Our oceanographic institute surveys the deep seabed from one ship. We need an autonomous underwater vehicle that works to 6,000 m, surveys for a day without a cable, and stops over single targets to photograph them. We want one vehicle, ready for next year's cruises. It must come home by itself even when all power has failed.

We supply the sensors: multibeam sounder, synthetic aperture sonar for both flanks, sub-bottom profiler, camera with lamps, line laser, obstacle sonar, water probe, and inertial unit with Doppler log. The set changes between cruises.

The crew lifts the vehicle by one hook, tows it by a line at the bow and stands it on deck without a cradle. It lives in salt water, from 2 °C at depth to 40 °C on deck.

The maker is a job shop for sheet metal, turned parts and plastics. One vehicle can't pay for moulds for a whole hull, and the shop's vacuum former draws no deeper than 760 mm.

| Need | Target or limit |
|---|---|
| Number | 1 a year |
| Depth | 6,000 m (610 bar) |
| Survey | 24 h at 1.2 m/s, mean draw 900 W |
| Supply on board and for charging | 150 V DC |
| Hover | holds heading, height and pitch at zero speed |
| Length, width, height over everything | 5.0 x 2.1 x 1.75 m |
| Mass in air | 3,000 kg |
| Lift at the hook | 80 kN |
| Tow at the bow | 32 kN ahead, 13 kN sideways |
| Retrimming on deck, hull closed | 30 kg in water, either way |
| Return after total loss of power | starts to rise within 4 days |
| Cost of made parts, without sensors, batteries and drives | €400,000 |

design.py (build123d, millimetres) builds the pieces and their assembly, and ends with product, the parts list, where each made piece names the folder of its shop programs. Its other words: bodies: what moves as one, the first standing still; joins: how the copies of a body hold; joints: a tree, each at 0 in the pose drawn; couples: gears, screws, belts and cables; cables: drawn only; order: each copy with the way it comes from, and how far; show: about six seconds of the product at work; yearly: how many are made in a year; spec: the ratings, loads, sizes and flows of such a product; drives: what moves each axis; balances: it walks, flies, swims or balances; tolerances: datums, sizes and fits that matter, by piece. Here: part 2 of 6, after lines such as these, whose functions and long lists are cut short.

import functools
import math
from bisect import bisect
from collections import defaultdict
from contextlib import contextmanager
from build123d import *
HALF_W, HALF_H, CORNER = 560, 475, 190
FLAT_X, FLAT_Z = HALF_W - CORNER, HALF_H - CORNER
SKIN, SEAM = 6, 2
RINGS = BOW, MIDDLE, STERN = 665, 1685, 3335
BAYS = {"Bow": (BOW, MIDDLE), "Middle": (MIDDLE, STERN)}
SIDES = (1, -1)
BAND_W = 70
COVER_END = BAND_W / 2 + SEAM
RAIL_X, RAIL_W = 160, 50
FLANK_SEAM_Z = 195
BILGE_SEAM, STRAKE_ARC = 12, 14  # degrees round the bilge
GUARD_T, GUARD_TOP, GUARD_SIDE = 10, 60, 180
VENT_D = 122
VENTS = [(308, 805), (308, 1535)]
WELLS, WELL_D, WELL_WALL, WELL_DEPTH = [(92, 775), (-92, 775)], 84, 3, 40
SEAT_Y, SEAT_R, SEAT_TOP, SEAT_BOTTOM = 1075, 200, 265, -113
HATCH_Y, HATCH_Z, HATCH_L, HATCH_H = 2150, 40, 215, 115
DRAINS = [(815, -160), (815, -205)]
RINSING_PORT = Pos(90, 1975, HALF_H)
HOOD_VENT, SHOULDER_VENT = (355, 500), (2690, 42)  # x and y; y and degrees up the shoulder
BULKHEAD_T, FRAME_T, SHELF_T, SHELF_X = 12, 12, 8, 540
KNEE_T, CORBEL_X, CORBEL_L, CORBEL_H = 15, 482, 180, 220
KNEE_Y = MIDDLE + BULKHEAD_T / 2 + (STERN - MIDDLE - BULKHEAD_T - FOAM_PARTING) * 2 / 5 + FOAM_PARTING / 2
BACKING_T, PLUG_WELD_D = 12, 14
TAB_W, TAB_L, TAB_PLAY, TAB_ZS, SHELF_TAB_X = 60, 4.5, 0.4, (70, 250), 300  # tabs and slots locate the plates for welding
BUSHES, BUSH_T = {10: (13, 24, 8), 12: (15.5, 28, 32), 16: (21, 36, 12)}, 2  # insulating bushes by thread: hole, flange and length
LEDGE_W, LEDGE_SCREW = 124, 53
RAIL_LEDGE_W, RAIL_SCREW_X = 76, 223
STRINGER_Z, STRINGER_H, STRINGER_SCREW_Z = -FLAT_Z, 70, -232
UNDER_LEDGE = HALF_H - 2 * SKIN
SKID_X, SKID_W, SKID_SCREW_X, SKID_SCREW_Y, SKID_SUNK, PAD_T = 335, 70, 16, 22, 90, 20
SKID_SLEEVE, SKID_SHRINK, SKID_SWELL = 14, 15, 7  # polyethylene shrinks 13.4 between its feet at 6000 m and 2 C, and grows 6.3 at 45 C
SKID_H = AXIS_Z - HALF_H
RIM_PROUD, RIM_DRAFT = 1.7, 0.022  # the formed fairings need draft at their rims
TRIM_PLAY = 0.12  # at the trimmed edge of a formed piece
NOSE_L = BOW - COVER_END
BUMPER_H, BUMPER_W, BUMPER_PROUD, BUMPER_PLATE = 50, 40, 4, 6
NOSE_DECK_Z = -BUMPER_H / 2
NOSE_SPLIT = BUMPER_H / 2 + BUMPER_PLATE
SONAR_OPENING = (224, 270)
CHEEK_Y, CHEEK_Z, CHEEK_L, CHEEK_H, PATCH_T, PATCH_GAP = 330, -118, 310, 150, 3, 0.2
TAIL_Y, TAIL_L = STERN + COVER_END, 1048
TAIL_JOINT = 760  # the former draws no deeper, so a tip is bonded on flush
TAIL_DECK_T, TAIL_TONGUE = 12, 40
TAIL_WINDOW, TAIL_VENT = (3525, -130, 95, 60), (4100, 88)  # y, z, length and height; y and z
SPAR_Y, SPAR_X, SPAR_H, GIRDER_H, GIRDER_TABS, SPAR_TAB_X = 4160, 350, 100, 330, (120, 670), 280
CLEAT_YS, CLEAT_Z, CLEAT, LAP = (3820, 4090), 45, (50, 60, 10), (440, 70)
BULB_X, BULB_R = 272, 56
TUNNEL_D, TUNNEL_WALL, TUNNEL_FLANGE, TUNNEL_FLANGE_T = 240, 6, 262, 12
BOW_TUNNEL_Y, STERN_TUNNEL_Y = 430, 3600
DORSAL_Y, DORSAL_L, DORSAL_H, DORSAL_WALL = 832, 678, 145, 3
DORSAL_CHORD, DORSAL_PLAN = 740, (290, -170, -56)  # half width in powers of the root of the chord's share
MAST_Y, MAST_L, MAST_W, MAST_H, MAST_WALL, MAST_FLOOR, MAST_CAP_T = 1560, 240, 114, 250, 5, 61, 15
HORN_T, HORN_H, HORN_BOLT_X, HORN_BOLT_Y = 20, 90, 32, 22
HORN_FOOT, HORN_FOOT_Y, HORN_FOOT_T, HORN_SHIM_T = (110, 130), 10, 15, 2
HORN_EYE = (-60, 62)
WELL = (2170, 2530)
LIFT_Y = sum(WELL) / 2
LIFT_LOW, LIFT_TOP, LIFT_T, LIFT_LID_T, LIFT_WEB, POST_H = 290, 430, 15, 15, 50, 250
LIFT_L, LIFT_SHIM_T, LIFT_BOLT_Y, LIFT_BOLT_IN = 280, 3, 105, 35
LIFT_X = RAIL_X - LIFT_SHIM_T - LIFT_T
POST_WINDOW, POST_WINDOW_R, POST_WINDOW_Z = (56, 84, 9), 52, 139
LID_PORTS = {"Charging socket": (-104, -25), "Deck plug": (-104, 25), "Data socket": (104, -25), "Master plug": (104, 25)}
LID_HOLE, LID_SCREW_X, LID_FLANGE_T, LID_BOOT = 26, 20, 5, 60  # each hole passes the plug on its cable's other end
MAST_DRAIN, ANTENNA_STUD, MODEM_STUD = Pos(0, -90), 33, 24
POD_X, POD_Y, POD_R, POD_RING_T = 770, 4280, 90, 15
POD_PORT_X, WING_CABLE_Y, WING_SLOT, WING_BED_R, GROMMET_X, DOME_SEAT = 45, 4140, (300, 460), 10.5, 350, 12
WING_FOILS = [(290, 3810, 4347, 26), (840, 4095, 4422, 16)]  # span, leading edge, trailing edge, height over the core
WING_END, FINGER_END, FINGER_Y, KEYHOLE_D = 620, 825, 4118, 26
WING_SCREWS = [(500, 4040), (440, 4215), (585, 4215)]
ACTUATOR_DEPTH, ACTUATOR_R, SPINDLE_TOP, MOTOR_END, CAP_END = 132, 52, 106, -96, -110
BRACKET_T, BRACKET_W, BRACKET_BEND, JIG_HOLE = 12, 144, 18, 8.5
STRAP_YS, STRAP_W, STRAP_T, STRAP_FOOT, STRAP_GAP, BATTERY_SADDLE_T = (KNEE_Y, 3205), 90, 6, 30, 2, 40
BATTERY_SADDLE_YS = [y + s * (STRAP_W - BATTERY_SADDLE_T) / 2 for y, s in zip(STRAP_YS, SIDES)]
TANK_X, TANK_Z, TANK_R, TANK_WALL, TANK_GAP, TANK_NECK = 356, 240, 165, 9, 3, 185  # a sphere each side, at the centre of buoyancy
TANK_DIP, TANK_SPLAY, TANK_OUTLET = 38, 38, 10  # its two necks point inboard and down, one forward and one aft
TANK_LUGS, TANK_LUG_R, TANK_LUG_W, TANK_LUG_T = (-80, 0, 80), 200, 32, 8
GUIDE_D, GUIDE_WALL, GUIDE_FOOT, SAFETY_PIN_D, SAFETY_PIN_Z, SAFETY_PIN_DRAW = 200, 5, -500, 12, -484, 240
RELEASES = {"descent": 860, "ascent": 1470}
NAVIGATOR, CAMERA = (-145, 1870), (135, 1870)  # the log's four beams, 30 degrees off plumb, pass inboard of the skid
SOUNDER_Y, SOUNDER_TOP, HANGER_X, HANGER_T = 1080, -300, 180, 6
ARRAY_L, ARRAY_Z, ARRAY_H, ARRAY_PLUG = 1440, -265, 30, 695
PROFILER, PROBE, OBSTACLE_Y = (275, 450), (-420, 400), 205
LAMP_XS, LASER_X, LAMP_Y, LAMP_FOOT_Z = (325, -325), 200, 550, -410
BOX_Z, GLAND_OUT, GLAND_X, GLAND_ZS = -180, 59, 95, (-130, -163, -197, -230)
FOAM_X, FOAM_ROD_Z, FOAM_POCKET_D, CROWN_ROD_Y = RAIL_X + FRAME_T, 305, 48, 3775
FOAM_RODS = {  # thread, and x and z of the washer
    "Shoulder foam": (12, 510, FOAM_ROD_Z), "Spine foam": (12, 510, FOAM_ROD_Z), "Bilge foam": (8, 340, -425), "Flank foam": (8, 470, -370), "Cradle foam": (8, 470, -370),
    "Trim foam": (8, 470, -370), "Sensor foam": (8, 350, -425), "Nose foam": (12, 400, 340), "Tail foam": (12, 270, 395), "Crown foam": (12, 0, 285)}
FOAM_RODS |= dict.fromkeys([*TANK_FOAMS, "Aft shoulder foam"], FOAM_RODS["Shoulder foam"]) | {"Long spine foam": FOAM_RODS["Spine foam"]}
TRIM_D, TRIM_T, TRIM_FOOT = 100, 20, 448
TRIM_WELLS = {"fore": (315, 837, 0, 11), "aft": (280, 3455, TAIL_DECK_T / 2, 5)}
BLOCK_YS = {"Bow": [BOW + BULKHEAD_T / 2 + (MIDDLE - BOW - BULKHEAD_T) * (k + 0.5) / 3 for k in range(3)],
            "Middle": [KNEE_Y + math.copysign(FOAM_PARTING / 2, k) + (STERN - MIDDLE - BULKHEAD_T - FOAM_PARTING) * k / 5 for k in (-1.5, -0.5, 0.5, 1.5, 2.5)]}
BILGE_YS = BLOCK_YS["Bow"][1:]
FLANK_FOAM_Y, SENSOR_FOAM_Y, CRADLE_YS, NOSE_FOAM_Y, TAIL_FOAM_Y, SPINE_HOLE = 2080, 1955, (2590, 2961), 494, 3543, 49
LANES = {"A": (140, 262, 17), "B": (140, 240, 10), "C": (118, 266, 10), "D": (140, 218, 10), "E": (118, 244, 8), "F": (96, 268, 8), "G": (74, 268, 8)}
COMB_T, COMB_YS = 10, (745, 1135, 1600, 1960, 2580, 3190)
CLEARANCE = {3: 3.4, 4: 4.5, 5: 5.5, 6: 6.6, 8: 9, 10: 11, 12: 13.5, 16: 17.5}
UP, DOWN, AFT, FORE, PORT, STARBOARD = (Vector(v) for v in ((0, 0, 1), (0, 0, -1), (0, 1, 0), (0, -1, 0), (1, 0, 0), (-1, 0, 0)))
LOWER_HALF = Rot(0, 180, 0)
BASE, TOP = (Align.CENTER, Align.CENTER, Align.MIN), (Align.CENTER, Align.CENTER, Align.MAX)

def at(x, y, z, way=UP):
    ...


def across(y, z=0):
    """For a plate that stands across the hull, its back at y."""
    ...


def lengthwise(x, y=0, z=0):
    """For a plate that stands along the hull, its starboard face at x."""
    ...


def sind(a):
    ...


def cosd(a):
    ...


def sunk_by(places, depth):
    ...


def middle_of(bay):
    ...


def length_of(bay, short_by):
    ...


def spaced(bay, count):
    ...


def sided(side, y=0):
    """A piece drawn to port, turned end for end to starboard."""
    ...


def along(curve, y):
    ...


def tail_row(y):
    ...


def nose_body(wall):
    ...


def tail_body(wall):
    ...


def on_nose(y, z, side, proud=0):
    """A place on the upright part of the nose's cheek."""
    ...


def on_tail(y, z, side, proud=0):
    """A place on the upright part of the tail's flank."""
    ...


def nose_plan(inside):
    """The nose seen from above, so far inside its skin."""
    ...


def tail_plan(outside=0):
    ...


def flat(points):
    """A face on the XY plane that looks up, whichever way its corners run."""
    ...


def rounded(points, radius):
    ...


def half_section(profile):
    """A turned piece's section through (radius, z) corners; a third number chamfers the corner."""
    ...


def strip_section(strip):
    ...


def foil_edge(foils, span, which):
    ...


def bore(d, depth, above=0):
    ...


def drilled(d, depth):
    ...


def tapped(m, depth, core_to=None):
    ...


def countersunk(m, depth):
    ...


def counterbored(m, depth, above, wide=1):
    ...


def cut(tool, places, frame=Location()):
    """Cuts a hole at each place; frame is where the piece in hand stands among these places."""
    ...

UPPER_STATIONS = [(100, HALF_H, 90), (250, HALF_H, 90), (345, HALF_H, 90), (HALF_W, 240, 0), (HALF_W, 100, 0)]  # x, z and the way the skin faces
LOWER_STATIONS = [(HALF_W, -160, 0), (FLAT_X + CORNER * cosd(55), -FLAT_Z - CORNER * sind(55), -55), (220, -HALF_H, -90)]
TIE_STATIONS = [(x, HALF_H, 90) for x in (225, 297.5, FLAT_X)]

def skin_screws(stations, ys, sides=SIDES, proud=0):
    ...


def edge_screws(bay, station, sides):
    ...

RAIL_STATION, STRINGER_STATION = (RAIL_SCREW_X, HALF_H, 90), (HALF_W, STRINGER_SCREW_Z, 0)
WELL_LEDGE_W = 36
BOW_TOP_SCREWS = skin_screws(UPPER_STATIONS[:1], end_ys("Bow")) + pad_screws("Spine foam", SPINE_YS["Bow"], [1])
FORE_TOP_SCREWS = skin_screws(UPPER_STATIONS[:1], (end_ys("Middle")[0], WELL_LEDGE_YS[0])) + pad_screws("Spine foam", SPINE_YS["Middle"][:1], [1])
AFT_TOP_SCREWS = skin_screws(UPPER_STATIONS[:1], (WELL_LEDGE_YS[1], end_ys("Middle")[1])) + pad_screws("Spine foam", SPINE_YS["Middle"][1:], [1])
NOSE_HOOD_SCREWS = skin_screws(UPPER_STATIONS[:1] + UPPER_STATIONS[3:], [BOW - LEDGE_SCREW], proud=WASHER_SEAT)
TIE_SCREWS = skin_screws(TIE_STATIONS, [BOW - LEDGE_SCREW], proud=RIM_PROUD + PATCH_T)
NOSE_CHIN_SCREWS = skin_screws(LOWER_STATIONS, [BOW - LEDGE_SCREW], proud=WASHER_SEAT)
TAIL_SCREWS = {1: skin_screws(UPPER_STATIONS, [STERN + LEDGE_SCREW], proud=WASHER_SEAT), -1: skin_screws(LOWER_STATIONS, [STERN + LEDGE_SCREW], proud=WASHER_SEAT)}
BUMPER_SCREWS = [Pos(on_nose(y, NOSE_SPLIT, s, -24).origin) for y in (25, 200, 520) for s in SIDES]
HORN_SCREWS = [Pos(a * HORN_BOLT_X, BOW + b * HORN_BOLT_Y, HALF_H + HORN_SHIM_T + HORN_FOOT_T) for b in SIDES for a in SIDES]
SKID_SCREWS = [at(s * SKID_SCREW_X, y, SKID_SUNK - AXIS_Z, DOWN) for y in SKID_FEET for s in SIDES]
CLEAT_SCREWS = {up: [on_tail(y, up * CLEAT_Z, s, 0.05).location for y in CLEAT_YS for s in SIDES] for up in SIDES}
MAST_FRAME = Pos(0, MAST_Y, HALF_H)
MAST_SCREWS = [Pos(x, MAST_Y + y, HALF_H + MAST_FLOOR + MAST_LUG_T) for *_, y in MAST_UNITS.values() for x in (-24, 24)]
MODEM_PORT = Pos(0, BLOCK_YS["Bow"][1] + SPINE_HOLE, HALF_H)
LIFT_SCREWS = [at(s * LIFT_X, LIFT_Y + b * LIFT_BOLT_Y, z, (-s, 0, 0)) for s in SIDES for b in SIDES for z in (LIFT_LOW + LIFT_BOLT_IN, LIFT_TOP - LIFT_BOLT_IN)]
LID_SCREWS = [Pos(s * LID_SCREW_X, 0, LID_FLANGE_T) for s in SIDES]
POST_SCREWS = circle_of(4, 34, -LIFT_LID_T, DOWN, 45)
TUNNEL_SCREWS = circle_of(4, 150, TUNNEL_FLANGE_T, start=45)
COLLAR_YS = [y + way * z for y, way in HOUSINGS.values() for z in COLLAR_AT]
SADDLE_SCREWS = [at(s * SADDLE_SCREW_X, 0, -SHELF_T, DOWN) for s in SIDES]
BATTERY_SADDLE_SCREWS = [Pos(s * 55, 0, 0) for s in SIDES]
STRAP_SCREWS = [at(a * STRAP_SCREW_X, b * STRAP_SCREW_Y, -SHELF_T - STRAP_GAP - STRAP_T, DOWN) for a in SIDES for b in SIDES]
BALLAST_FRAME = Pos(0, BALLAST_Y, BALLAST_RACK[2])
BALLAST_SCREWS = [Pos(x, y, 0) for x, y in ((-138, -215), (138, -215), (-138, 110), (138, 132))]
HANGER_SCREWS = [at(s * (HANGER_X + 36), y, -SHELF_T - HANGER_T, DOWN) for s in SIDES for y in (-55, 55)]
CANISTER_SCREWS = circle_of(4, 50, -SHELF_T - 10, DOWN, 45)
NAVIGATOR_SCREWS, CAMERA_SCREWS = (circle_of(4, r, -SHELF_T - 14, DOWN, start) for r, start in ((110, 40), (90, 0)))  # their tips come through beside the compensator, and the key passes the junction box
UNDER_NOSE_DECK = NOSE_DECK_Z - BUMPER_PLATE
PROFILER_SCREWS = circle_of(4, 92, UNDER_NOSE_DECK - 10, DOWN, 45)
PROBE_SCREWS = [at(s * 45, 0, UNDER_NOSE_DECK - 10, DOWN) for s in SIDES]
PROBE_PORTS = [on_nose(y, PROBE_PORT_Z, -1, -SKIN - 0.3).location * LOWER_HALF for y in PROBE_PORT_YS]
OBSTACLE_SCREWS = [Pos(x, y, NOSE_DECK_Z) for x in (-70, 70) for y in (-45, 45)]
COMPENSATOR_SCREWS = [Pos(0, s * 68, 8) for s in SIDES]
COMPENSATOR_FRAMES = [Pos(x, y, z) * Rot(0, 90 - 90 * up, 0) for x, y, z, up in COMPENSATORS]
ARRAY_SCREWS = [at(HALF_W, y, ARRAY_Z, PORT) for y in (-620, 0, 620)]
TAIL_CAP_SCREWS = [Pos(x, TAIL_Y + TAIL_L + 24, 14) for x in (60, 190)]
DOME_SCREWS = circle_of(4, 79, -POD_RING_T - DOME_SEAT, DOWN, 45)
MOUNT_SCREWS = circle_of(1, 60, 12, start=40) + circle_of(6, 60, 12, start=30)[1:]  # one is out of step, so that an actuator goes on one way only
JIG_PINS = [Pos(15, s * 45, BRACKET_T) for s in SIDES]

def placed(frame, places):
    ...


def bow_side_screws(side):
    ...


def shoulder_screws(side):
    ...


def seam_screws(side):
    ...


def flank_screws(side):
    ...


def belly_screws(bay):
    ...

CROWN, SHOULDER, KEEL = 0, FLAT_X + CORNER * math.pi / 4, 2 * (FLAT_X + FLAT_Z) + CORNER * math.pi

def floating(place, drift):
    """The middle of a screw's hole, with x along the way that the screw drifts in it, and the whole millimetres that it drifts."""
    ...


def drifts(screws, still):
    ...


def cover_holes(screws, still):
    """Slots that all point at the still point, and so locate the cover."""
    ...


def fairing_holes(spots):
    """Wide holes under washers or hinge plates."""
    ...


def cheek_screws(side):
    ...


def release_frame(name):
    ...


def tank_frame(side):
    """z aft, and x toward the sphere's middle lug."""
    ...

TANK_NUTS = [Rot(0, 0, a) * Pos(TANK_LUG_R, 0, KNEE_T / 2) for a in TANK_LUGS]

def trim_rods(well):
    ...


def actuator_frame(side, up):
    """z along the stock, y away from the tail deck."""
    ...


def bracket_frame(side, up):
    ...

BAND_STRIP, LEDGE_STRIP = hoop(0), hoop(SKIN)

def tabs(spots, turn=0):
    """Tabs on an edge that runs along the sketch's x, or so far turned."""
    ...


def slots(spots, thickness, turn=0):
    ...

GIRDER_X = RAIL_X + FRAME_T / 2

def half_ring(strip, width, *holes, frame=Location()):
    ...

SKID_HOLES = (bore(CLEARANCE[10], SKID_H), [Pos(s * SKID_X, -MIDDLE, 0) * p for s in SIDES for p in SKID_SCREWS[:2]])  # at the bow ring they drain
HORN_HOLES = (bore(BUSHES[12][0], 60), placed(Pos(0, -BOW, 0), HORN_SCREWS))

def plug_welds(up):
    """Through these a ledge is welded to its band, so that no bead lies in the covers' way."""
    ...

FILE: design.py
def make_upper_ledge():
    """The covers screw to the ledges"""
    tapped_holes = skin_screws(UPPER_STATIONS, (-LEDGE_SCREW, LEDGE_SCREW)) + skin_screws(TIE_STATIONS, [-LEDGE_SCREW])
    return half_ring(LEDGE_STRIP, LEDGE_W, (bore(6, 20), tapped_holes), HORN_HOLES, plug_welds(1))


def make_lower_ledge():
    return half_ring(LEDGE_STRIP, LEDGE_W, (bore(6, 20), skin_screws(LOWER_STATIONS, (-LEDGE_SCREW, LEDGE_SCREW))), SKID_HOLES, plug_welds(-1), frame=LOWER_HALF)


def side_frame(bay):
    """A lattice girder"""
    length, frame = length_of(bay, BULKHEAD_T / 2), lengthwise(RAIL_X, middle_of(bay))
    with BuildPart() as plate:
        with BuildSketch():
            Rectangle(length, UNDER_LEDGE, align=(Align.CENTER, Align.MIN))
            tabs([(s * length / 2, z) for s in SIDES for z in TAB_ZS], 90)
            for y in (v - middle_of(bay) for v in BLOCK_YS[bay]):
                add(rounded([(y - 130, 35), (y + 130, 35), (y, 280)], 18), mode=Mode.SUBTRACT)
                if abs(y + middle_of(bay) - LIFT_Y) > 200:
                    with Locations((y, 385)):
                        RectangleRounded(260, 84, 25, mode=Mode.SUBTRACT)
            for a, b in zip(BLOCK_YS[bay], BLOCK_YS[bay][1:]):
                y = (a + b) / 2 - middle_of(bay)
                if not a < KNEE_Y < b:
                    add(rounded([(y - 112, 255), (y, 45), (y + 112, 255)], 18), mode=Mode.SUBTRACT)
        extrude(amount=FRAME_T)
        cut(bore(CLEARANCE[12], 50), [at(FOAM_X, y, FOAM_ROD_Z, PORT) for y in BLOCK_YS[bay]], frame)
        if bay == "Middle":
            cut(bore(BUSHES[16][0], 50), LIFT_SCREWS[:4], frame)
    return plate.part


def make_bow_side_frame():
    return side_frame("Bow")


def make_middle_side_frame():
    return side_frame("Middle")


def bar(width, length, thickness, *holes, frame=Location()):
    with BuildPart() as strip:
        with BuildSketch():
            Rectangle(width, length)
        extrude(amount=thickness)
        for tool, places in holes:
            cut(tool, places, frame)
    return strip.part


def make_bow_rail():
    return bar(RAIL_W, length_of("Bow", BAND_W / 2), SKIN)


def make_middle_rail():
    return bar(RAIL_W, length_of("Middle", BAND_W / 2), SKIN)


RAIL_LEDGE = Pos(RAIL_X + RAIL_LEDGE_W / 2, 0, UNDER_LEDGE)


def rail_ledge(bay):
    return bar(RAIL_LEDGE_W, length_of(bay, LEDGE_W / 2), SKIN, (bore(6, 20), edge_screws(bay, RAIL_STATION, [1])),
               (bore(PLUG_WELD_D, 20), [Pos(RAIL_X + 32, y, HALF_H) for y in spaced(bay, 7)]), frame=sided(1, middle_of(bay)) * RAIL_LEDGE)


def make_bow_rail_ledge():
    return rail_ledge("Bow")


def make_middle_rail_ledge():
    return rail_ledge("Middle")


def behind_flank(z):
    """For a strip along the hull, just behind the flank's cover."""
    return Plane((HALF_W - 2 * SKIN, 0, z), x_dir=DOWN, z_dir=PORT).location


STRINGER = behind_flank(STRINGER_Z + STRINGER_H / 2)


def make_bow_stringer():
    return bar(STRINGER_H, length_of("Bow", LEDGE_W / 2), SKIN, (bore(6, 20), edge_screws("Bow", STRINGER_STATION, [1])), frame=sided(1, middle_of("Bow")) * STRINGER)


def make_middle_stringer():
    frame = sided(1, middle_of("Middle"))
    plugs = [at(HALF_W, s * ARRAY_PLUG, ARRAY_Z, PORT) for s in SIDES]
    return bar(STRINGER_H, length_of("Middle", LEDGE_W / 2), SKIN, (bore(6, 30), edge_screws("Middle", STRINGER_STATION, [1]) + placed(frame, ARRAY_SCREWS)),
               (bore(22, 30), placed(frame, plugs)), frame=frame * STRINGER)


def make_well_ledge():
    return bar(2 * RAIL_X, WELL_LEDGE_W, SKIN, (bore(6, 20), skin_screws(UPPER_STATIONS[:1], [0])), frame=Pos(0, 0, UNDER_LEDGE))


def shelf(bay, windows, *holes, mortises=()):
    """Foam and housings stand on it, and all that is heavy hangs from it"""
    frame = Pos(0, middle_of(bay), -SHELF_T)
    first, last = BAYS[bay]
    with BuildPart() as plate:
        with BuildSketch():
            Rectangle(2 * SHELF_X, length_of(bay, BULKHEAD_T / 2))
            tabs([(a * SHELF_TAB_X, b * length_of(bay, BULKHEAD_T / 2) / 2) for a in SIDES for b in SIDES])
            for x, y, thickness, turn in mortises:
                slots([(s * x, y - middle_of(bay)) for s in SIDES], thickness, turn)
            for x, y, wide, long in windows:
                with Locations((x, y - middle_of(bay))):
                    RectangleRounded(wide, long, min(wide, long, 80) / 3, mode=Mode.SUBTRACT)
        extrude(amount=SHELF_T)
        cut(bore(CLEARANCE[10], 20), [Pos(0, y, 0) * p for y in COLLAR_YS if first < y < last for p in SADDLE_SCREWS], frame)
        for tool, places in holes:
            cut(tool, places, frame)
    return plate.part


def hanging_rods(foam, ys):
    return [Pos(s * FOAM_RODS[foam][1], y, 0) for y in ys for s in SIDES]


SHELF_RODS = {"Bow": hanging_rods("Bilge foam", BILGE_YS) + hanging_rods("Trim foam", [TRIM_WELLS["fore"][1]]) + trim_rods("fore"),
              "Middle": hanging_rods("Flank foam", (FLANK_FOAM_Y, *CRADLE_YS)) + hanging_rods("Sensor foam", [SENSOR_FOAM_Y])}


def make_bow_shelf():
    windows = [(s * x, y, wide, 250) for s in SIDES for y in BILGE_YS for x, wide in ((277, 74), (445, 140))] + [(0, 1120, 200, 160), (0, 712, 240, 40)]
    return shelf("Bow", windows,
                 (bore(8, 20), SHELF_RODS["Bow"]),
                 (bore(6, 30), [release_frame(name) * p for name in RELEASES for p in CANISTER_SCREWS]),
                 (bore(8, 30), placed(Pos(0, SOUNDER_Y, 0), HANGER_SCREWS) + placed(BALLAST_FRAME, BALLAST_SCREWS)))


def make_middle_shelf():
    windows = [(s * 310, y, 220, long) for s in SIDES for y, long in ((2140, 220), (2610, 290), (2935, 290))] + [(0, 2660, 240, 280), (0, 2110, 240, 160), (0, 2970, 240, 110)]
    windows += [(0, 1985, 170, 60)] + [(0, MIDDLE + BULKHEAD_T / 2 + GLAND_OUT, 130, 32)] + [(s * 440, 1830, 130, 220) for s in SIDES]
    return shelf("Middle", windows,
                 (bore(8, 20), SHELF_RODS["Middle"]),
                 (bore(BUSHES[10][0], 20), [Pos(0, y, 0) * p for y in STRAP_YS for p in STRAP_SCREWS]),
                 (bore(CLEARANCE[10], 20), [Pos(0, y, 0) * p for y in BATTERY_SADDLE_YS for p in BATTERY_SADDLE_SCREWS]),
                 (bore(8, 30), placed(Pos(*NAVIGATOR), NAVIGATOR_SCREWS) + placed(Pos(*CAMERA), CAMERA_SCREWS)),
                 (bore(6, 30), placed(COMPENSATOR_FRAMES[0], COMPENSATOR_SCREWS)),
                 mortises=[(TANK_X, KNEE_Y, KNEE_T, 0), (CORBEL_X + FRAME_T / 2, STERN - BULKHEAD_T / 2 - CORBEL_L / 3, FRAME_T, 90)])


def make_knee():
    """Carries the batteries' forward strap up to the lifting point, and a ballast sphere on three bolts"""
    reach = TANK_LUG_R + 10
    low, high = ((TANK_X + s * reach * sind(TANK_DIP), TANK_Z - s * reach * cosd(TANK_DIP)) for s in SIDES)
    with BuildPart() as plate:
        with BuildSketch():
            add(flat([(FOAM_X, 0), (SHELF_X, 0), (SHELF_X, 40), low, high, (FOAM_X, high[1])]))
            tabs([(TANK_X, 0)])
            with Locations((TANK_X, TANK_Z)):
                Circle(TANK_R + TANK_GAP, mode=Mode.SUBTRACT)
        extrude(amount=KNEE_T)
        cut(bore(BUSHES[10][0], KNEE_T), placed(tank_frame(1), TANK_NUTS), across(KNEE_Y + KNEE_T / 2))
    return plate.part


def make_corbel():
    """Carries their aft strap to the stern bulkhead"""
    with BuildPart() as plate:
        with BuildSketch():
            add(flat([(0, 0), (-CORBEL_L, 0), (-CORBEL_L, -40), (-30, -CORBEL_H), (0, -CORBEL_H)]))
            tabs([(-CORBEL_L / 3, 0)])
        extrude(amount=FRAME_T)
    return plate.part


def make_cable_comb():
    """Each cable is pressed in through its slit"""
    with BuildPart() as comb:
        with BuildSketch():
            add(flat([(RAIL_X, 204), (RAIL_X, 280), (62, 280), (62, 258), (84, 258), (130, 204)]))
            for x, z, d in LANES.values():
                with Locations(Pos(x, z) * Rot(0, 0, 90 if z > 250 else 220)):
                    Circle(d / 2 + 0.25, mode=Mode.SUBTRACT)
                    Rectangle(45, 3, align=(Align.MIN, Align.CENTER), mode=Mode.SUBTRACT)
        extrude(amount=COMB_T)
    return comb.part


def ledge_notches(ring, way):
    """Room for the ring's ledge at each flank."""
    near, far, inner, outer = ring + way * (LEDGE_W / 2 + 2), ring - way * 20, HALF_W - 2 * SKIN - 3, HALF_W - SKIN + 1
    return [flat([(s * inner, far), (s * outer, far), (s * outer, near), (s * inner, near)]) for s in SIDES]


GUSSET_TAB = 90


def make_nose_deck():
    frame, tongue = Pos(0, 0, UNDER_NOSE_DECK), HALF_W - 2 * SKIN - 3
    with BuildPart() as plate:
        with BuildSketch():
            add(nose_plan(0))
            add(flat([(-tongue, NOSE_L - 10), (tongue, NOSE_L - 10), (tongue, BOW - BULKHEAD_T / 2), (-tongue, BOW - BULKHEAD_T / 2)]))
            add(ledge_notches(BOW, -1), mode=Mode.SUBTRACT)
            with Locations((0, BOW_TUNNEL_Y)):
                Circle(TUNNEL_D / 2 + 0.5, mode=Mode.SUBTRACT)
            with Locations((0, 605)):
                RectangleRounded(240, 56, 20, mode=Mode.SUBTRACT)
            with Locations((420, 570), (-420, 570)):
                Circle(55, mode=Mode.SUBTRACT)
            slots([(s * GIRDER_X, BOW - BULKHEAD_T / 2 - GUSSET_TAB) for s in SIDES], FRAME_T, 90)
        extrude(amount=BUMPER_PLATE)
        cut(bore(6, 90), BUMPER_SCREWS + placed(Pos(0, BOW_TUNNEL_Y, NOSE_DECK_Z), TUNNEL_SCREWS) + placed(Pos(*PROFILER), PROFILER_SCREWS) + placed(Pos(*PROBE), PROBE_SCREWS), frame)
        cut(bore(CLEARANCE[8], 20), placed(Pos(0, OBSTACLE_Y), OBSTACLE_SCREWS), frame)
        cut(bore(CLEARANCE[12], 20), [Pos(s * FOAM_RODS["Nose foam"][1], NOSE_FOAM_Y, NOSE_DECK_Z) for s in SIDES], frame)
    return plate.part


def make_gusset():
    """Braces the nose deck"""
    with BuildPart() as plate:
        with BuildSketch():
            add(flat([(0, 0), (400, 0), (400, 30), (30, GIRDER_H), (0, GIRDER_H)]))
            add(rounded([(40, 40), (320, 40), (40, 267)], 18), mode=Mode.SUBTRACT)
            tabs([(0, z - NOSE_DECK_Z) for z in TAB_ZS], 90)
            tabs([(GUSSET_TAB, 0)])
        extrude(amount=FRAME_T)
    return plate.part


def make_tail_girder():
    """Carries the tail deck from the stern bulkhead to the spar; the fins' and the pods' cables pass under its two arches"""
    length = SPAR_Y - STERN - BULKHEAD_T / 2
    under_chord = lambda x: (x, along([(30, GIRDER_H), (length, SPAR_H)], x) - 48)
    with BuildPart() as plate:
        with BuildSketch():
            add(flat([(0, 0), (length, 0), (length, SPAR_H), (30, GIRDER_H), (0, GIRDER_H)]))
            for first, last in ((45, 195), (240, 390), (610, 725)):
                add(rounded([(first, 30), (last, 30), under_chord(last), under_chord(first)], 18), mode=Mode.SUBTRACT)
            with Locations((495, 0)):
                RectangleRounded(130, 200, 40, mode=Mode.SUBTRACT)
            with Locations((length, 0)):
                RectangleRounded(110, 80, 25, mode=Mode.SUBTRACT)
            tabs([(0, z - TAIL_DECK_T / 2) for z in TAB_ZS], 90)
            tabs([(x, 0) for x in GIRDER_TABS])
        extrude(amount=FRAME_T)
    return plate.part


def make_tail_spar():
    """Stands across the girders' ends, over and under the deck, and carries the wings' roots"""
    with BuildPart() as plate:
        with BuildSketch():
            add(flat([(-SPAR_X, 0), (SPAR_X, 0), (SPAR_X, SPAR_H / 2), (FOAM_X + 15, SPAR_H), (-FOAM_X - 15, SPAR_H), (-SPAR_X, SPAR_H / 2)]))
            tabs([(s * SPAR_TAB_X, 0) for s in SIDES])
        extrude(amount=FRAME_T)
    return plate.part


CLEAT_UNDER = Pos(0, TAIL_DECK_T / 2 + CLEAT[1] / 2 - CLEAT_Z, -SKIN - CLEAT[2] - 0.35)


def make_tail_cleat():
    """Holds the side of a tail fairing to the deck"""
    return bar(*CLEAT, (bore(6, 20), [Pos()]), frame=CLEAT_UNDER)


def make_tail_deck():
    """Its edge lies between the tail's fairings, and it runs on as the core of both wings."""
    frame, tongue, end = Pos(0, 0, -TAIL_DECK_T / 2), HALF_W - 2 * SKIN - 3, TAIL_Y + TAIL_L
    lead, trail = (lambda x, k=k: (x, foil_edge(WING_FOILS, x, k)) for k in (1, 2))
    beside_pod = POD_X - POD_R - 2
    wing = [lead(300), lead(FINGER_END), (FINGER_END, FINGER_Y), (WING_END, FINGER_Y), (WING_END, 4200), (beside_pod, 4200), trail(beside_pod), trail(300)]
    with BuildPart() as plate:
        with BuildSketch():
            add(tail_plan())
            add(flat([(-tongue, STERN + BULKHEAD_T / 2), (tongue, STERN + BULKHEAD_T / 2), (tongue, TAIL_Y + 10), (-tongue, TAIL_Y + 10)]))
            add(flat([(-220, end - 10), (220, end - 10), (220, end + TAIL_TONGUE), (-220, end + TAIL_TONGUE)]))
            add([flat([(s * x, y) for x, y in wing]) for s in SIDES])
            add(ledge_notches(STERN, 1), mode=Mode.SUBTRACT)
            with Locations((0, STERN_TUNNEL_Y)):
                Circle(TUNNEL_D / 2 + 0.5, mode=Mode.SUBTRACT)
            windows = [(0, 3405, 270, 90)] + [(s * 125, 3900, 52, 120) for s in SIDES]
            for x, y, wide, long in windows:
                with Locations((x, y)):
                    RectangleRounded(wide, long, 25, mode=Mode.SUBTRACT)
            with Locations([(s * sum(WING_SLOT) / 2, WING_CABLE_Y) for s in SIDES]):
                SlotOverall(WING_SLOT[1] - WING_SLOT[0], 14, mode=Mode.SUBTRACT)  # the pod's cable dips under the fairing's edge
            with Locations([(s * (WING_SLOT[0] + KEYHOLE_D / 2 - 2), WING_CABLE_Y - 5) for s in SIDES]):
                Circle(KEYHOLE_D / 2, mode=Mode.SUBTRACT)  # its plug passes here
            slots([(s * GIRDER_X, STERN + BULKHEAD_T / 2 + y) for s in SIDES for y in GIRDER_TABS], FRAME_T, 90)
            slots([(s * SPAR_TAB_X, SPAR_Y + FRAME_T / 2) for s in SIDES], FRAME_T)
        extrude(amount=TAIL_DECK_T)
        cut(bore(JIG_HOLE, 30), [bracket_frame(s, 1) * p for s in SIDES for p in JIG_PINS], frame)
        cut(bore(6, 40), placed(Pos(0, STERN_TUNNEL_Y, TAIL_DECK_T / 2), TUNNEL_SCREWS) + [f * p for f in COMPENSATOR_FRAMES[1:] for p in COMPENSATOR_SCREWS] + TAIL_CAP_SCREWS + placed(LOWER_HALF, TAIL_CAP_SCREWS), frame)
        cut(bore(8, TAIL_DECK_T), trim_rods("aft"), frame)
        cut(bore(CLEARANCE[6], 20), [Pos(s * x, y, TAIL_DECK_T) for s in SIDES for x, y in WING_SCREWS], frame)
        cut(bore(CLEARANCE[12], 20), [Pos(s * FOAM_RODS["Tail foam"][1], TAIL_FOAM_Y, TAIL_DECK_T) for s in SIDES] + [Pos(0, CROWN_ROD_Y, TAIL_DECK_T)], frame)
    return plate.part


def make_pod_ring():
    """Its fork straddles the wing's core."""
    tip, frame = WING_END + 2 - POD_X, Pos(0, 0, -POD_RING_T)
    with BuildPart() as plate:
        with BuildSketch():
            Circle(POD_R)
            add(flat([(tip, -20), (-70, -48), (-70, 48), (tip, 20)]))
            with Locations((-POD_R - 2, 0)):
                Rectangle(80, TAIL_DECK_T + 0.3, align=(Align.MAX, Align.CENTER), mode=Mode.SUBTRACT)
            SlotCenterToCenter(2 * POD_PORT_X, 46, mode=Mode.SUBTRACT)
        extrude(amount=POD_RING_T)
        cut(bore(CLEARANCE[8], 40), DOME_SCREWS, frame)
    return plate.part


def bracket_strip():
    seat = Plane(actuator_frame(1, 1))
    lean, height = math.degrees(math.asin(seat.z_dir.Z)), seat.origin.Z - TAIL_DECK_T / 2
    setback = (BRACKET_BEND + BRACKET_T) * math.tan(math.radians(45 + lean / 2))
    return (height * math.tan(math.radians(lean)) - setback - 70, 0), 0, BRACKET_T, [70, (90 + lean, BRACKET_BEND), height / cosd(lean) - setback + BRACKET_W / 2]


def make_fin_bracket():
    """Holds an actuator square to the skin; two jig pins through its foot and the deck place it for welding"""
    seat = bracket_frame(1, 1).inverse() * actuator_frame(1, 1)
    with BuildPart() as bracket:
        extrude(strip_section(bracket_strip()), amount=BRACKET_W / 2, both=True)
        with BuildSketch(Plane(seat)):
            Rectangle(2 * BRACKET_W, BRACKET_W, align=(Align.CENTER, Align.MIN))
            RectangleRounded(BRACKET_W, BRACKET_W, 45, mode=Mode.SUBTRACT)
            Circle(ACTUATOR_R + 0.4)
        extrude(amount=-BRACKET_T, mode=Mode.SUBTRACT)
        cut(bore(6, 24), placed(seat, MOUNT_SCREWS))
        cut(bore(JIG_HOLE, BRACKET_T), JIG_PINS)
    return bracket.part


def make_tag_eye():
    with BuildPart() as lug:
        with BuildSketch():
            with BuildLine():
                Polyline((22, 28), (0, 28), (0, -28), (22, -28))
                ThreePointArc((22, -28), (50, 0), (22, 28))
            make_face()
            with Locations((24, 0)):
                Circle(13, mode=Mode.SUBTRACT)
        extrude(amount=12)
    return lug.part


TOWING_PAD = Pos(0, (BULKHEAD_T + LEDGE_W) / 4, UNDER_LEDGE - PAD_T)
SKID_PAD = Pos(SKID_X, SKID_SCREW_Y, -UNDER_LEDGE)


def make_towing_pad():
    """Spreads the towing horn's pull to the side frames, to which the aft one's ends are welded"""
    return bar(2 * RAIL_X, (LEDGE_W - BULKHEAD_T) / 2, PAD_T, HORN_HOLES, (bore(CLEARANCE[8], 40), skin_screws(UPPER_STATIONS[:1], [LEDGE_SCREW])), frame=TOWING_PAD)


def make_skid_pad():
    """Takes two screws of a skid"""
    return bar(SKID_W, 2 * SKID_SCREW_Y - BULKHEAD_T, PAD_T, (bore(10, 200), SKID_HOLES[1]), frame=SKID_PAD)



def lift_plate(thickness):
    frame = lengthwise(LIFT_X, LIFT_Y, (LIFT_LOW + LIFT_TOP) / 2)
    with BuildPart() as plate:
        with BuildSketch():
            RectangleRounded(LIFT_L, LIFT_TOP - LIFT_LOW, 15)
        extrude(amount=thickness)
        cut(bore(CLEARANCE[16], 20), LIFT_SCREWS[:4], frame)
    return plate.part


def make_lift_cheek():
    return lift_plate(LIFT_T)


def make_lift_shim():
    """Sanded to the gap that welding leaves, it keeps the titanium off the aluminium"""
    return lift_plate(LIFT_SHIM_T)


def make_lift_web():
    return bar(2 * LIFT_X, LIFT_TOP - LIFT_LID_T - LIFT_LOW, LIFT_T)


def make_lift_lid():
    spots = [Pos(*spot) for spot in LID_PORTS.values()]
    return bar(2 * LIFT_X, 160, LIFT_LID_T, (bore(CLEARANCE[16], 20), POST_SCREWS), (bore(LID_HOLE, 20), spots),
               (bore(5, 30), [spot * p for spot in spots for p in LID_SCREWS]), frame=Pos(0, 0, -LIFT_LID_T))


def make_lifting_post():
    with BuildPart() as post:
        revolve(half_section([(0, 0), (68, 0, 1), (68, 84, 2), (72, 88), (72, 190, 3), (48, 214), (48, POST_H, 1), (0, POST_H)]), Axis.Z)
        cut(tapped(16, 30), sunk_by(POST_SCREWS, LIFT_LID_T))
        with BuildSketch(*(Plane(Rot(0, 0, a) * lengthwise(POST_WINDOW_R, 0, POST_WINDOW_Z)) for a in range(0, 360, 90))):
            RectangleRounded(*POST_WINDOW)
        extrude(amount=30, mode=Mode.SUBTRACT)
    return post.part


def make_docking_disc():
    with BuildPart() as disc:
        with BuildSketch():
            Circle(102)
            with PolarLocations(76, 6):
                Circle(14, mode=Mode.SUBTRACT)
        extrude(amount=LIFT_T)
    return disc.part


def make_lifting_eye():
    with BuildPart() as lug:
        with BuildSketch():
            with BuildLine():
                Polyline((48, 80), (48, 0), (-48, 0), (-48, 80))
                ThreePointArc((-48, 80), (0, 128), (48, 80))
            make_face()
            with Locations((0, 80)):
                Circle(19, mode=Mode.SUBTRACT)
        extrude(amount=20)
    return lug.part


HORN_FRAME = lengthwise(-HORN_T / 2, BOW, HALF_H)
HORN_FOOT_FRAME = Pos(0, BOW + HORN_FOOT_Y, HALF_H + HORN_SHIM_T)
NUT_BAR, NUT_BAR_TOP = (2 * HORN_BOLT_X + 30, 28, 15), UNDER_LEDGE - PAD_T - BUSH_T

def make_towing_horn():
    root, toe = HORN_SHIM_T + HORN_FOOT_T, HORN_FOOT_Y - HORN_FOOT[1] / 2
    with BuildPart() as plate:
        with BuildSketch():
            add(flat([(toe, root), (160, root), (160, 140), (140, 140), (48, HORN_H + 14), (38, HORN_H), (-76, HORN_H), (-92, 74), (-92, 48)]))
            with Locations(HORN_EYE):
                Circle(10.5, mode=Mode.SUBTRACT)
            with Locations((120, 42), (130, 112)):
                Circle(7.5, mode=Mode.SUBTRACT)
        extrude(amount=HORN_T)
    return plate.part


def make_horn_foot():
    return bar(*HORN_FOOT, HORN_FOOT_T, (bore(CLEARANCE[12], 20), HORN_SCREWS), frame=HORN_FOOT_FRAME)


def make_horn_shim():
    """Keeps the titanium off the aluminium"""
    return bar(HORN_FOOT[0], BAND_W, HORN_SHIM_T, (bore(CLEARANCE[12], 20), HORN_SCREWS), frame=Pos(0, BOW, HALF_H))


def make_nut_bar():
    """Bonded under two insulating bushes, so that the horn is bolted on from outside"""
    return bar(*NUT_BAR, (bore(12, 20), [Pos(s * HORN_BOLT_X, 0, NUT_BAR[2]) for s in SIDES]))



ROLL = CORNER - SKIN
COVER_X = RAIL_X + RAIL_W + SEAM
BILGE_START = BILGE_SEAM + 0.6


def side_strip(side, steps):
    """From the top rail over the shoulder and down the flank."""
    turn = lambda step: (-side * step[0], step[1]) if isinstance(step, tuple) else step
    return (side * COVER_X, HALF_H - SKIN * (side > 0)), 90 - 90 * side, SKIN, [turn(s) for s in [FLAT_X - COVER_X, (90, ROLL), *steps]]


def bow_side_strip(side):
    return side_strip(side, [2 * FLAT_Z, (BILGE_SEAM, ROLL)])


SHOULDER_STRIP = side_strip(1, [FLAT_Z - FLANK_SEAM_Z - SEAM / 2])
BELLY_STRIPS = {
    "Bow": ((-FLAT_X - CORNER * cosd(BILGE_START), -FLAT_Z - CORNER * sind(BILGE_START)), BILGE_START - 90, SKIN, [(90 - BILGE_START, ROLL), 2 * FLAT_X, (90 - BILGE_START, ROLL)]),
    "Middle": ((-HALF_W, -FLAT_Z), -90, SKIN, [(90, ROLL), 2 * FLAT_X, (90, ROLL)]),
}
STRAKE_T = 6
STRAKE_STRIP = ((FLAT_X + CORNER * cosd(BILGE_START), -FLAT_Z - CORNER * sind(BILGE_START)), -90 - BILGE_START, STRAKE_T, [(-STRAKE_ARC, CORNER)])
SHOULDER_GUARD_STRIP = ((FLAT_X - GUARD_TOP, HALF_H), 0, GUARD_T, [GUARD_TOP, (-90, CORNER), GUARD_SIDE])
BILGE_GUARD_STRIP = ((HALF_W, 20 - FLAT_Z), -90, GUARD_T, [20, (-88, CORNER)])


def seat_outline(grown):
    """The round-topped seat of a bow plane, in the flank's plane."""
    with BuildSketch() as seat:
        with BuildLine():
            r, low, spring = SEAT_R + grown, SEAT_BOTTOM - grown, SEAT_TOP - SEAT_R
            Polyline((r, spring), (r, low), (-r, low), (-r, spring))
            ThreePointArc((-r, spring), (0, spring + r), (r, spring))
        make_face()
        fillet(seat.vertices().group_by(Axis.Y)[0], 70 + grown)
    return seat.sketch


def hatch_outline(grown):
    with BuildSketch() as hatch:
        RectangleRounded(HATCH_L + 2 * grown, HATCH_H + 2 * grown, 26 + grown)
    return hatch.sketch


SEAT_SCREWS = [Pos(x, z, SKIN) for x, z in ((-SEAT_R + 14, 0), (SEAT_R - 14, 0), (0, SEAT_TOP - 14), (0, SEAT_BOTTOM + 14))]
HATCH_SCREWS = [Pos(s * (HATCH_L / 2 - 14), 0, SKIN) for s in SIDES]


def on_flank(side, y, z=0):
    return sided(side, y) * lengthwise(HALF_W - SKIN, 0, z)


def bow_side_cover(side):
    frame, seat = Pos(0, middle_of("Bow"), 0), seat_outline(1.5)
    with BuildPart() as cover:
        extrude(strip_section(bow_side_strip(side)), amount=length_of("Bow", COVER_END) / 2, both=True)
        extrude(frame.inverse() * on_flank(side, SEAT_Y) * seat, amount=10, both=True, mode=Mode.SUBTRACT)
        cut(bore(VENT_D + 0.4, 10), [Pos(side * x, y, HALF_H) for x, y in VENTS], frame)
        cut(bore(30, 10), [at(side * HALF_W, y, z, PORT * side) for y, z in DRAINS], frame)
        for tool, places in cover_holes(bow_side_screws(side), SHOULDER):
            cut(tool, places, frame)
    return cover.part


def make_port_bow_cover():
    return bow_side_cover(1)


def make_starboard_bow_cover():
    return bow_side_cover(-1)


def lid(outline, screws):
    with BuildPart() as plate:
        extrude(outline, amount=SKIN)
        cut(countersunk(6, 8), screws)
    return plate.part


def lid_frame(outline, screws):
    """Bonded behind the opening"""
    outer, inner = outline(22), outline(-25)
    with BuildPart() as ring:
        extrude(outer, amount=BACKING_T)
        extrude(inner, amount=BACKING_T, mode=Mode.SUBTRACT)
        cut(bore(6, SKIN, BACKING_T), screws)
    return ring.part


def make_seat_lid():
    return lid(seat_outline(0), SEAT_SCREWS)


def make_seat_frame():
    return lid_frame(seat_outline, SEAT_SCREWS)


def make_hatch_lid():
    return lid(hatch_outline(0), HATCH_SCREWS)


def make_hatch_frame():
    return lid_frame(hatch_outline, HATCH_SCREWS)


def make_vent_plug():
    with BuildPart() as plug:
        with BuildSketch():
            Circle(VENT_D / 2)
            Circle(14, mode=Mode.SUBTRACT)
        extrude(amount=SKIN)
    return plug.part


def make_well_cup():
    """Bonded into the top cover; the hole in its floor drains it."""
    r = WELL_D / 2 - 0.1
    with BuildPart() as cup:
        revolve(half_section([(5, -WELL_DEPTH), (r, -WELL_DEPTH, 1), (r, 0), (r - WELL_WALL, 0), (r - WELL_WALL, SKIN - WELL_DEPTH), (5, SKIN - WELL_DEPTH)]), Axis.Z)
    return cup.part


def make_shoulder_cover():
    y, angle = SHOULDER_VENT
    vent = skin_screws([(FLAT_X + CORNER * cosd(angle), FLAT_Z + CORNER * sind(angle), angle)], [y], [1])
    with BuildPart() as cover:
        extrude(strip_section(SHOULDER_STRIP), amount=length_of("Middle", COVER_END) / 2, both=True)
        for tool, places in (*cover_holes(shoulder_screws(1), SHOULDER), (countersunk(6, 8), seam_screws(1)), (bore(14, 8, 1), vent)):
            cut(tool, places, Pos(0, middle_of("Middle"), 0))
    return cover.part


def flank_cover(side):
    frame, hatch = on_flank(side, middle_of("Middle")), hatch_outline(1.5)
    low, high, half = ARRAY_Z + ARRAY_H / 2 + SEAM, FLANK_SEAM_Z - SEAM / 2, length_of("Middle", COVER_END) / 2
    array, belly = ARRAY_L / 2 + 3 * SEAM, SEAM - FLAT_Z
    with BuildPart() as cover:
        extrude(flat([(-half, belly), (-array, belly), (-array, low), (array, low), (array, belly), (half, belly), (half, high), (-half, high)]), amount=SKIN)
        extrude(frame.inverse() * on_flank(side, HATCH_Y, HATCH_Z) * hatch, amount=SKIN, mode=Mode.SUBTRACT)
        for tool, places in cover_holes(flank_screws(side), SHOULDER):
            cut(tool, places, frame)
    return cover.part


def make_port_flank_cover():
    return flank_cover(1)


def make_starboard_flank_cover():
    return flank_cover(-1)


SEAM_STRIP = behind_flank(FLANK_SEAM_Z) * Pos(0, 0, SKIN - BACKING_T)


def make_seam_strip():
    """Bonded to the flank cover, it takes the shoulder cover's lower screws"""
    return bar(60, length_of("Middle", LEDGE_W / 2 + 4), BACKING_T, (bore(6, 20), seam_screws(1)), frame=sided(1, middle_of("Middle")) * SEAM_STRIP)


def belly_cover(bay, rounds, windows=()):
    with BuildPart() as cover:
        extrude(strip_section(BELLY_STRIPS[bay]), amount=length_of(bay, COVER_END) / 2, both=True)
        with BuildSketch(Plane.XY.offset(-HALF_H)):
            for x, y, d in rounds:
                with Locations((x, y - middle_of(bay))):
                    Circle(d / 2)
            for y, wide, long in windows:
                with Locations((0, y - middle_of(bay))):
                    RectangleRounded(wide, long, 10)
        extrude(amount=SKIN, mode=Mode.SUBTRACT)
        for tool, places in cover_holes(belly_screws(bay), KEEL):
            cut(tool, places, Pos(0, middle_of(bay), 0))
    return cover.part


def make_bow_belly_cover():
    return belly_cover("Bow", [(0, y, GUIDE_D + 8) for y in RELEASES.values()] + [(p.position.X, p.position.Y, TRIM_D + 8) for p in trim_rods("fore")], [(SOUNDER_Y, 350, 180)])


def make_middle_belly_cover():
    return belly_cover("Middle", [(*NAVIGATOR, 214), (*CAMERA, 174), (0, 2580, 60), (0, 3160, 60)])


TOP_COVERS = {"Bow top cover": (BOW + COVER_END, MIDDLE - COVER_END), "Fore top cover": (MIDDLE + COVER_END, WELL[0]), "Aft top cover": (WELL[1], STERN - COVER_END)}


def on_top(name):
    return Pos(0, sum(TOP_COVERS[name]) / 2, HALF_H - SKIN)


def top_cover(name, screws, *holes):
    first, last = TOP_COVERS[name]
    return bar(2 * (RAIL_X - SEAM), last - first, SKIN, *cover_holes(screws, CROWN), *holes, frame=on_top(name))


def make_bow_top_cover():
    return top_cover("Bow top cover", BOW_TOP_SCREWS, (bore(WELL_D, 10), [Pos(x, y, HALF_H) for x, y in WELLS]), (bore(CLEARANCE[6], 80), MAST_SCREWS),
                     (bore(30, 10), [Pos(0, MAST_Y, HALF_H)]), (bore(11, 10), [MAST_FRAME * MAST_DRAIN]), (bore(CLEARANCE[12], 10), [MODEM_PORT]))


def make_fore_top_cover():
    return top_cover("Fore top cover", FORE_TOP_SCREWS, (bore(12, 10), [RINSING_PORT]))


def make_aft_top_cover():
    return top_cover("Aft top cover", AFT_TOP_SCREWS)


def make_strake():
    with BuildPart() as strake:
        extrude(strip_section(STRAKE_STRIP), amount=length_of("Bow", COVER_END) / 2, both=True)
        middle = BILGE_START + STRAKE_ARC / 2
        station = (FLAT_X + CORNER * cosd(middle), -FLAT_Z - CORNER * sind(middle), -middle)
        cut(bore(14, 1, 10), skin_screws([station], [y - middle_of("Bow") for y in spaced("Bow", 6)], [1]))
    return strake.part


def make_shoulder_guard():
    return half_ring(SHOULDER_GUARD_STRIP, BAND_W - 4)


def make_bilge_guard():
    return half_ring(BILGE_GUARD_STRIP, BAND_W - 4)


SKID_L, SKID_RAMP, SKID_FRAME = STERN - MIDDLE + 40, 14, Pos(0, middle_of("Middle") + 8, -HALF_H)


def make_skid():
    """Keeps the lower fins off the deck at full helm; it comes off before the belly cover does. Its forward end is fixed, and its aft end slides on two sleeves"""
    fixed, sliding = (placed(SKID_FRAME.inverse(), pair) for pair in (SKID_SCREWS[:2], SKID_SCREWS[2:]))
    with BuildPart() as skid:
        with BuildSketch(Plane.YZ):
            add(flat([(-SKID_L / 2, 0), (SKID_RAMP - SKID_L / 2, -SKID_H), (SKID_L / 2 - SKID_RAMP, -SKID_H), (SKID_L / 2, 0)]))
        extrude(amount=SKID_W / 2, both=True)
        for wide, way in ((24, -1), (SKID_SLEEVE + 0.5, 1)):
            with BuildSketch(Plane.XY.offset(SKID_SUNK - SKID_H)):
                with Locations([(p.position.X, p.position.Y) for p in fixed]):
                    Circle(wide / 2)
                with Locations([(p.position.X, p.position.Y + (SKID_SHRINK - SKID_SWELL) / 2) for p in sliding]):
                    SlotCenterToCenter(SKID_SHRINK + SKID_SWELL, wide, rotation=90)
            extrude(amount=way * SKID_H, mode=Mode.SUBTRACT)
    return skid.part


def circle(d):
    return Face(Wire.make_circle(d / 2))


def oblong(wide, high, radius):
    return rounded([(-wide / 2, -high / 2), (wide / 2, -high / 2), (wide / 2, high / 2), (-wide / 2, high / 2)], radius)


TUNNEL_MOUTH = circle(TUNNEL_D - 2 * TUNNEL_WALL)
HOOD_OPENINGS = [[(Plane((0, BOW_TUNNEL_Y, 450)), TUNNEL_MOUTH)]]
CHIN_OPENINGS = [
    [(Plane((0, 45, -182), x_dir=PORT, z_dir=(0, -cosd(20), -sind(20))), oblong(*SONAR_OPENING, 9))],
    [(Plane((x, y, -450), x_dir=PORT, z_dir=DOWN), face) for x, y, face in ((0, BOW_TUNNEL_Y, TUNNEL_MOUTH), (LASER_X, LAMP_Y, circle(60)), *((x, LAMP_Y, circle(84)) for x in LAMP_XS))],
]
STOCK_OPENINGS = [[(Plane(Pos(0, -TAIL_Y, 0) * actuator_frame(side, 1) * Pos(0, 0, ACTUATOR_DEPTH)), circle(60))] for side in SIDES]
OIL_WINDOW = [(Plane(Pos(0, 3975 - TAIL_Y, 269) * Rot(-25, 0, 0)), oblong(110, 220, 40))]  # in the lower fairing, to read and fill the oil compensators
TRIM_MOUTHS = [(Plane((p.position.X, p.position.Y - TAIL_Y, 420)), circle(TRIM_D + 8)) for p in trim_rods("aft")]  # in the lower fairing
TAIL_OPENINGS = {up: [[(Plane((0, STERN_TUNNEL_Y - TAIL_Y, 420)), TUNNEL_MOUTH), *TRIM_MOUTHS * (up < 0)], *STOCK_OPENINGS, *[OIL_WINDOW] * (up < 0)] for up in SIDES}


def fairing(body, ends, split, openings, *holes):
    """A formed skin, trimmed to one side of the split and routed."""
    outer, inner = body(0), body(SKIN)
    with BuildPart() as shell:
        add(outer)
        add(inner, mode=Mode.SUBTRACT)
        with Locations((0, sum(ends) / 2, split + math.copysign(TRIM_PLAY, split))):
            Box(3 * HALF_W, ends[1] - ends[0], HALF_H + 20, align=BASE if split > 0 else TOP, mode=Mode.INTERSECT)
        for plane, face in (o for setup in openings for o in setup):
            extrude(plane * face, amount=80, both=True, mode=Mode.SUBTRACT)
        for tool, places in holes:
            cut(tool, places)
    return shell.part


def make_nose_hood():
    vents = [Pos(s * HOOD_VENT[0], HOOD_VENT[1], HALF_H) for s in SIDES]
    return fairing(nose_body, (0, NOSE_L), NOSE_SPLIT, HOOD_OPENINGS, *fairing_holes(drifts(NOSE_HOOD_SCREWS + TIE_SCREWS, CROWN)), (bore(9, 40), vents))


def make_nose_chin():
    """Behind the cheeks' hatches lie the ports for rinsing the sensors"""
    rinsing = [on_nose(CHEEK_Y + y, CHEEK_Z + z, side, 1).location for side in SIDES for y in (-60, 0, 60) for z in (-22, 22)]
    return fairing(nose_body, (0, NOSE_L), -NOSE_SPLIT, CHIN_OPENINGS, *fairing_holes(drifts(NOSE_CHIN_SCREWS, KEEL)),
                   (bore(3, 14), cheek_screws(1) + cheek_screws(-1)), (bore(24, 12), rinsing), (bore(12, 12, 12), PROBE_PORTS))


def tail_fairing(up):
    """Drawn the right way up for the top; the lower one is turned over."""
    frame = Pos(0, TAIL_Y, 0) * Rot(0, 90 - 90 * up, 0)
    vents = [on_tail(*TAIL_VENT, side).location for side in SIDES if up > 0]
    cleats = [floating(p, Plane(p).x_dir * math.copysign(p.position.Y - TAIL_Y, p.position.X) + DOWN * up * (HALF_H - CLEAT_Z)) for p in CLEAT_SCREWS[up]]
    holes = (*fairing_holes(drifts(TAIL_SCREWS[up], CROWN if up > 0 else KEEL) + cleats), (bore(24, 18, 5), vents))
    return fairing(tail_body, (0, TAIL_JOINT), TAIL_DECK_T / 2, TAIL_OPENINGS[up], *((tool, placed(frame.inverse(), places)) for tool, places in holes))


def make_upper_tail_fairing():
    return tail_fairing(1)


def make_lower_tail_fairing():
    return tail_fairing(-1)


def make_tail_tip():
    return fairing(tail_body, (TAIL_JOINT + 1.5 * TRIM_PLAY, TAIL_L), TAIL_DECK_T / 2, [])


def lap_frame():
    """On the inside of the tail's flat top, at the tip's joint."""
    high = lambda y: tail_row(y)[2]
    normal = Vector(0, high(TAIL_JOINT - 0.5) - high(TAIL_JOINT + 0.5), 1).normalized()
    return Plane(Vector(0, TAIL_JOINT, high(TAIL_JOINT)) - normal * (2 * SKIN + 0.1), x_dir=PORT, z_dir=normal).location


def make_lap_strip():
    """Bonded under the joint of fairing and tip"""
    return bar(*LAP, SKIN)


def patch(plane, outline, body=nose_body, gap=PATCH_GAP, thickness=PATCH_T):
    """A plate that lies on a fairing's skin."""
    prism = Solid.extrude(plane.offset(-90) * outline, plane.z_dir * 150)
    return (prism & body(-gap - thickness)) - body(-gap)


TAIL_WINDOW_PLANE = on_tail(*TAIL_WINDOW[:2], 1)


def make_tail_window():
    plane = Plane(Pos(0, -TAIL_Y, 0) * TAIL_WINDOW_PLANE.location)
    skin = plane.to_local_coords(patch(plane, oblong(*TAIL_WINDOW[2:], 8), tail_body))
    with BuildPart() as window:
        add(skin)
    return window.part


def cheek_hatch(side):
    plane = on_nose(CHEEK_Y, CHEEK_Z, side)
    skin = plane.to_local_coords(patch(plane, oblong(CHEEK_L, CHEEK_H, 30)))
    with BuildPart() as hatch:
        add(skin)
        cut(bore(CLEARANCE[3], 8, 2), cheek_screws(side), plane.location)
    return hatch.part


def make_port_cheek_hatch():
    return cheek_hatch(1)


def make_starboard_cheek_hatch():
    return cheek_hatch(-1)


CHAFE_PLANE = Plane((0, 205, 385), x_dir=PORT, z_dir=(0, -sind(28), cosd(28)))


def make_chafing_plate():
    with BuildSketch() as outline:
        with Locations((0, 50)):
            SlotOverall(340, 150, rotation=90)
        with Locations((0, 112)):
            Rectangle(200, 200, align=(Align.CENTER, Align.MIN), mode=Mode.SUBTRACT)
    skin = CHAFE_PLANE.to_local_coords(patch(CHAFE_PLANE, outline.face()))
    with BuildPart() as plate:
        add(skin)
    return plate.part


def make_chafing_bar():
    skin = CHAFE_PLANE.to_local_coords(patch(CHAFE_PLANE, Pos(0, 100) * oblong(140, 22, 5), gap=PATCH_T + 1.5 * PATCH_GAP, thickness=SKIN))
    with BuildPart() as rail:
        add(skin)
    return rail.part


SONAR_FACE = [(-130, -95), (-50, -315)]  # y and z of its upper and lower edge
SONAR_STRIP = (12, 140, 3)


def sonar_strip_frame(side):
    upper, lower = (Vector(side * 104, *edge) for edge in SONAR_FACE)
    down = (lower - upper).normalized()
    return Plane(lower - down * SONAR_STRIP[1] / 2, x_dir=PORT, z_dir=down.cross(PORT)).location


def make_sonar_strip():
    return bar(*SONAR_STRIP)


TIE_PLATES = [Pos(s * TIE_STATIONS[1][0], NOSE_L - 28, HALF_H + RIM_PROUD) for s in SIDES]


def make_hinge_plate():
    """Screwed down: the hood is drawn off forward and doesn't swing on it"""
    return bar(190, 56, PATCH_T, (bore(CLEARANCE[6], 10), TIE_SCREWS[:len(TIE_STATIONS)]), frame=TIE_PLATES[0])


def horseshoe(proud):
    """The nose's rim in plan, cut back round the ring's ledge."""
    with BuildSketch() as rim:
        add(nose_plan(-proud))
        add(nose_plan(BUMPER_W), mode=Mode.SUBTRACT)
        with Locations((0, BOW - LEDGE_W / 2 - 4)):
            RectangleRounded(2 * (HALF_W - SKIN + 1), 100, 7, align=(Align.CENTER, Align.MIN), mode=Mode.SUBTRACT)
    return rim.sketch


def make_nose_bumper():
    outline = horseshoe(BUMPER_PROUD)
    with BuildPart() as bumper:
        extrude(outline, amount=BUMPER_H, dir=UP)
        cut(bore(14, 70), BUMPER_SCREWS, Pos(0, 0, NOSE_DECK_Z))  # room to shrink in the cold
        cut(drilled(11, 20), [on_nose(y, BUMPER_H / 2, s, BUMPER_PROUD + 0.1).location for y in (160, 470) for s in SIDES])
    return bumper.part


def make_nose_rim():
    outline = horseshoe(0)
    with BuildPart() as rim:
        extrude(outline, amount=BUMPER_PLATE, dir=UP)
        cut(bore(CLEARANCE[6], 10), BUMPER_SCREWS, Pos(0, 0, BUMPER_H / 2))
    return rim.part


def make_tail_cap():
    """Closes half of the tail's end, and carries the bulb at its corner."""
    _, wide, high, _ = tail_row(TAIL_L)
    frame = Pos(0, TAIL_Y + TAIL_L, 0)
    with BuildPart() as cap:
        with BuildSketch(Plane.YZ.offset(1)):
            Ellipse(64, high + 1)
        extrude(amount=BULB_X)
        with Locations((BULB_X, 36, 0)):
            Sphere(BULB_R + 1, rotation=(90, 0, 0))
        with Locations((0, 0.5, 0)):
            Box(800, 200, 200, align=(Align.CENTER, Align.MAX, Align.CENTER), mode=Mode.SUBTRACT)
        Box(2 * 222, 2 * TAIL_TONGUE + 4, TAIL_DECK_T + 0.4, mode=Mode.SUBTRACT)
        with Locations([(125, 0, s * 24) for s in SIDES]):
            Box(100, 64, 26, mode=Mode.SUBTRACT)
        with Locations((BULB_X + 2, 36, 0)):
            Sphere(BULB_R - 10, rotation=(90, 0, 0), mode=Mode.SUBTRACT)
        cut(counterbored(6, 26, 60, 2), TAIL_CAP_SCREWS, frame)
    return cap.part


def dorsal_outline(inside, z):
    plan = lambda t: Vector(sum(c * t ** k for k, c in enumerate(DORSAL_PLAN, 1)), DORSAL_CHORD * t * t, z)
    spots = [k / 20 for k in range(21)]
    half = [plan(t) + UP.cross(plan(t + 1e-5) - plan(t - 1e-5)).normalized() * inside for t in spots]
    half[0] = Vector(0, inside, z)
    points = [Vector(-p.X, p.Y, z) for p in half[:0:-1]] + half
    return Wire([Edge.make_spline(points, parameters=[-t for t in spots[:0:-1]] + spots), Edge.make_line(points[-1], points[0])])


@functools.cache
def dorsal_body(wall):
    """Leans in by three degrees, and rounds over into a flat top."""
    edge, lean, low = 18, 3, 6 + wall
    shoulder = DORSAL_H - edge
    centre = (shoulder * sind(lean) + edge) / cosd(lean)
    levels = [(wall / cosd(lean) - low * math.tan(math.radians(lean)), -low)] + [(centre - (edge - wall) * cosd(a), shoulder + (edge - wall) * sind(a)) for a in (lean, 20, 38, 55, 72, 90)]
    return Solid.make_loft([dorsal_outline(*level) for level in levels], ruled=True)
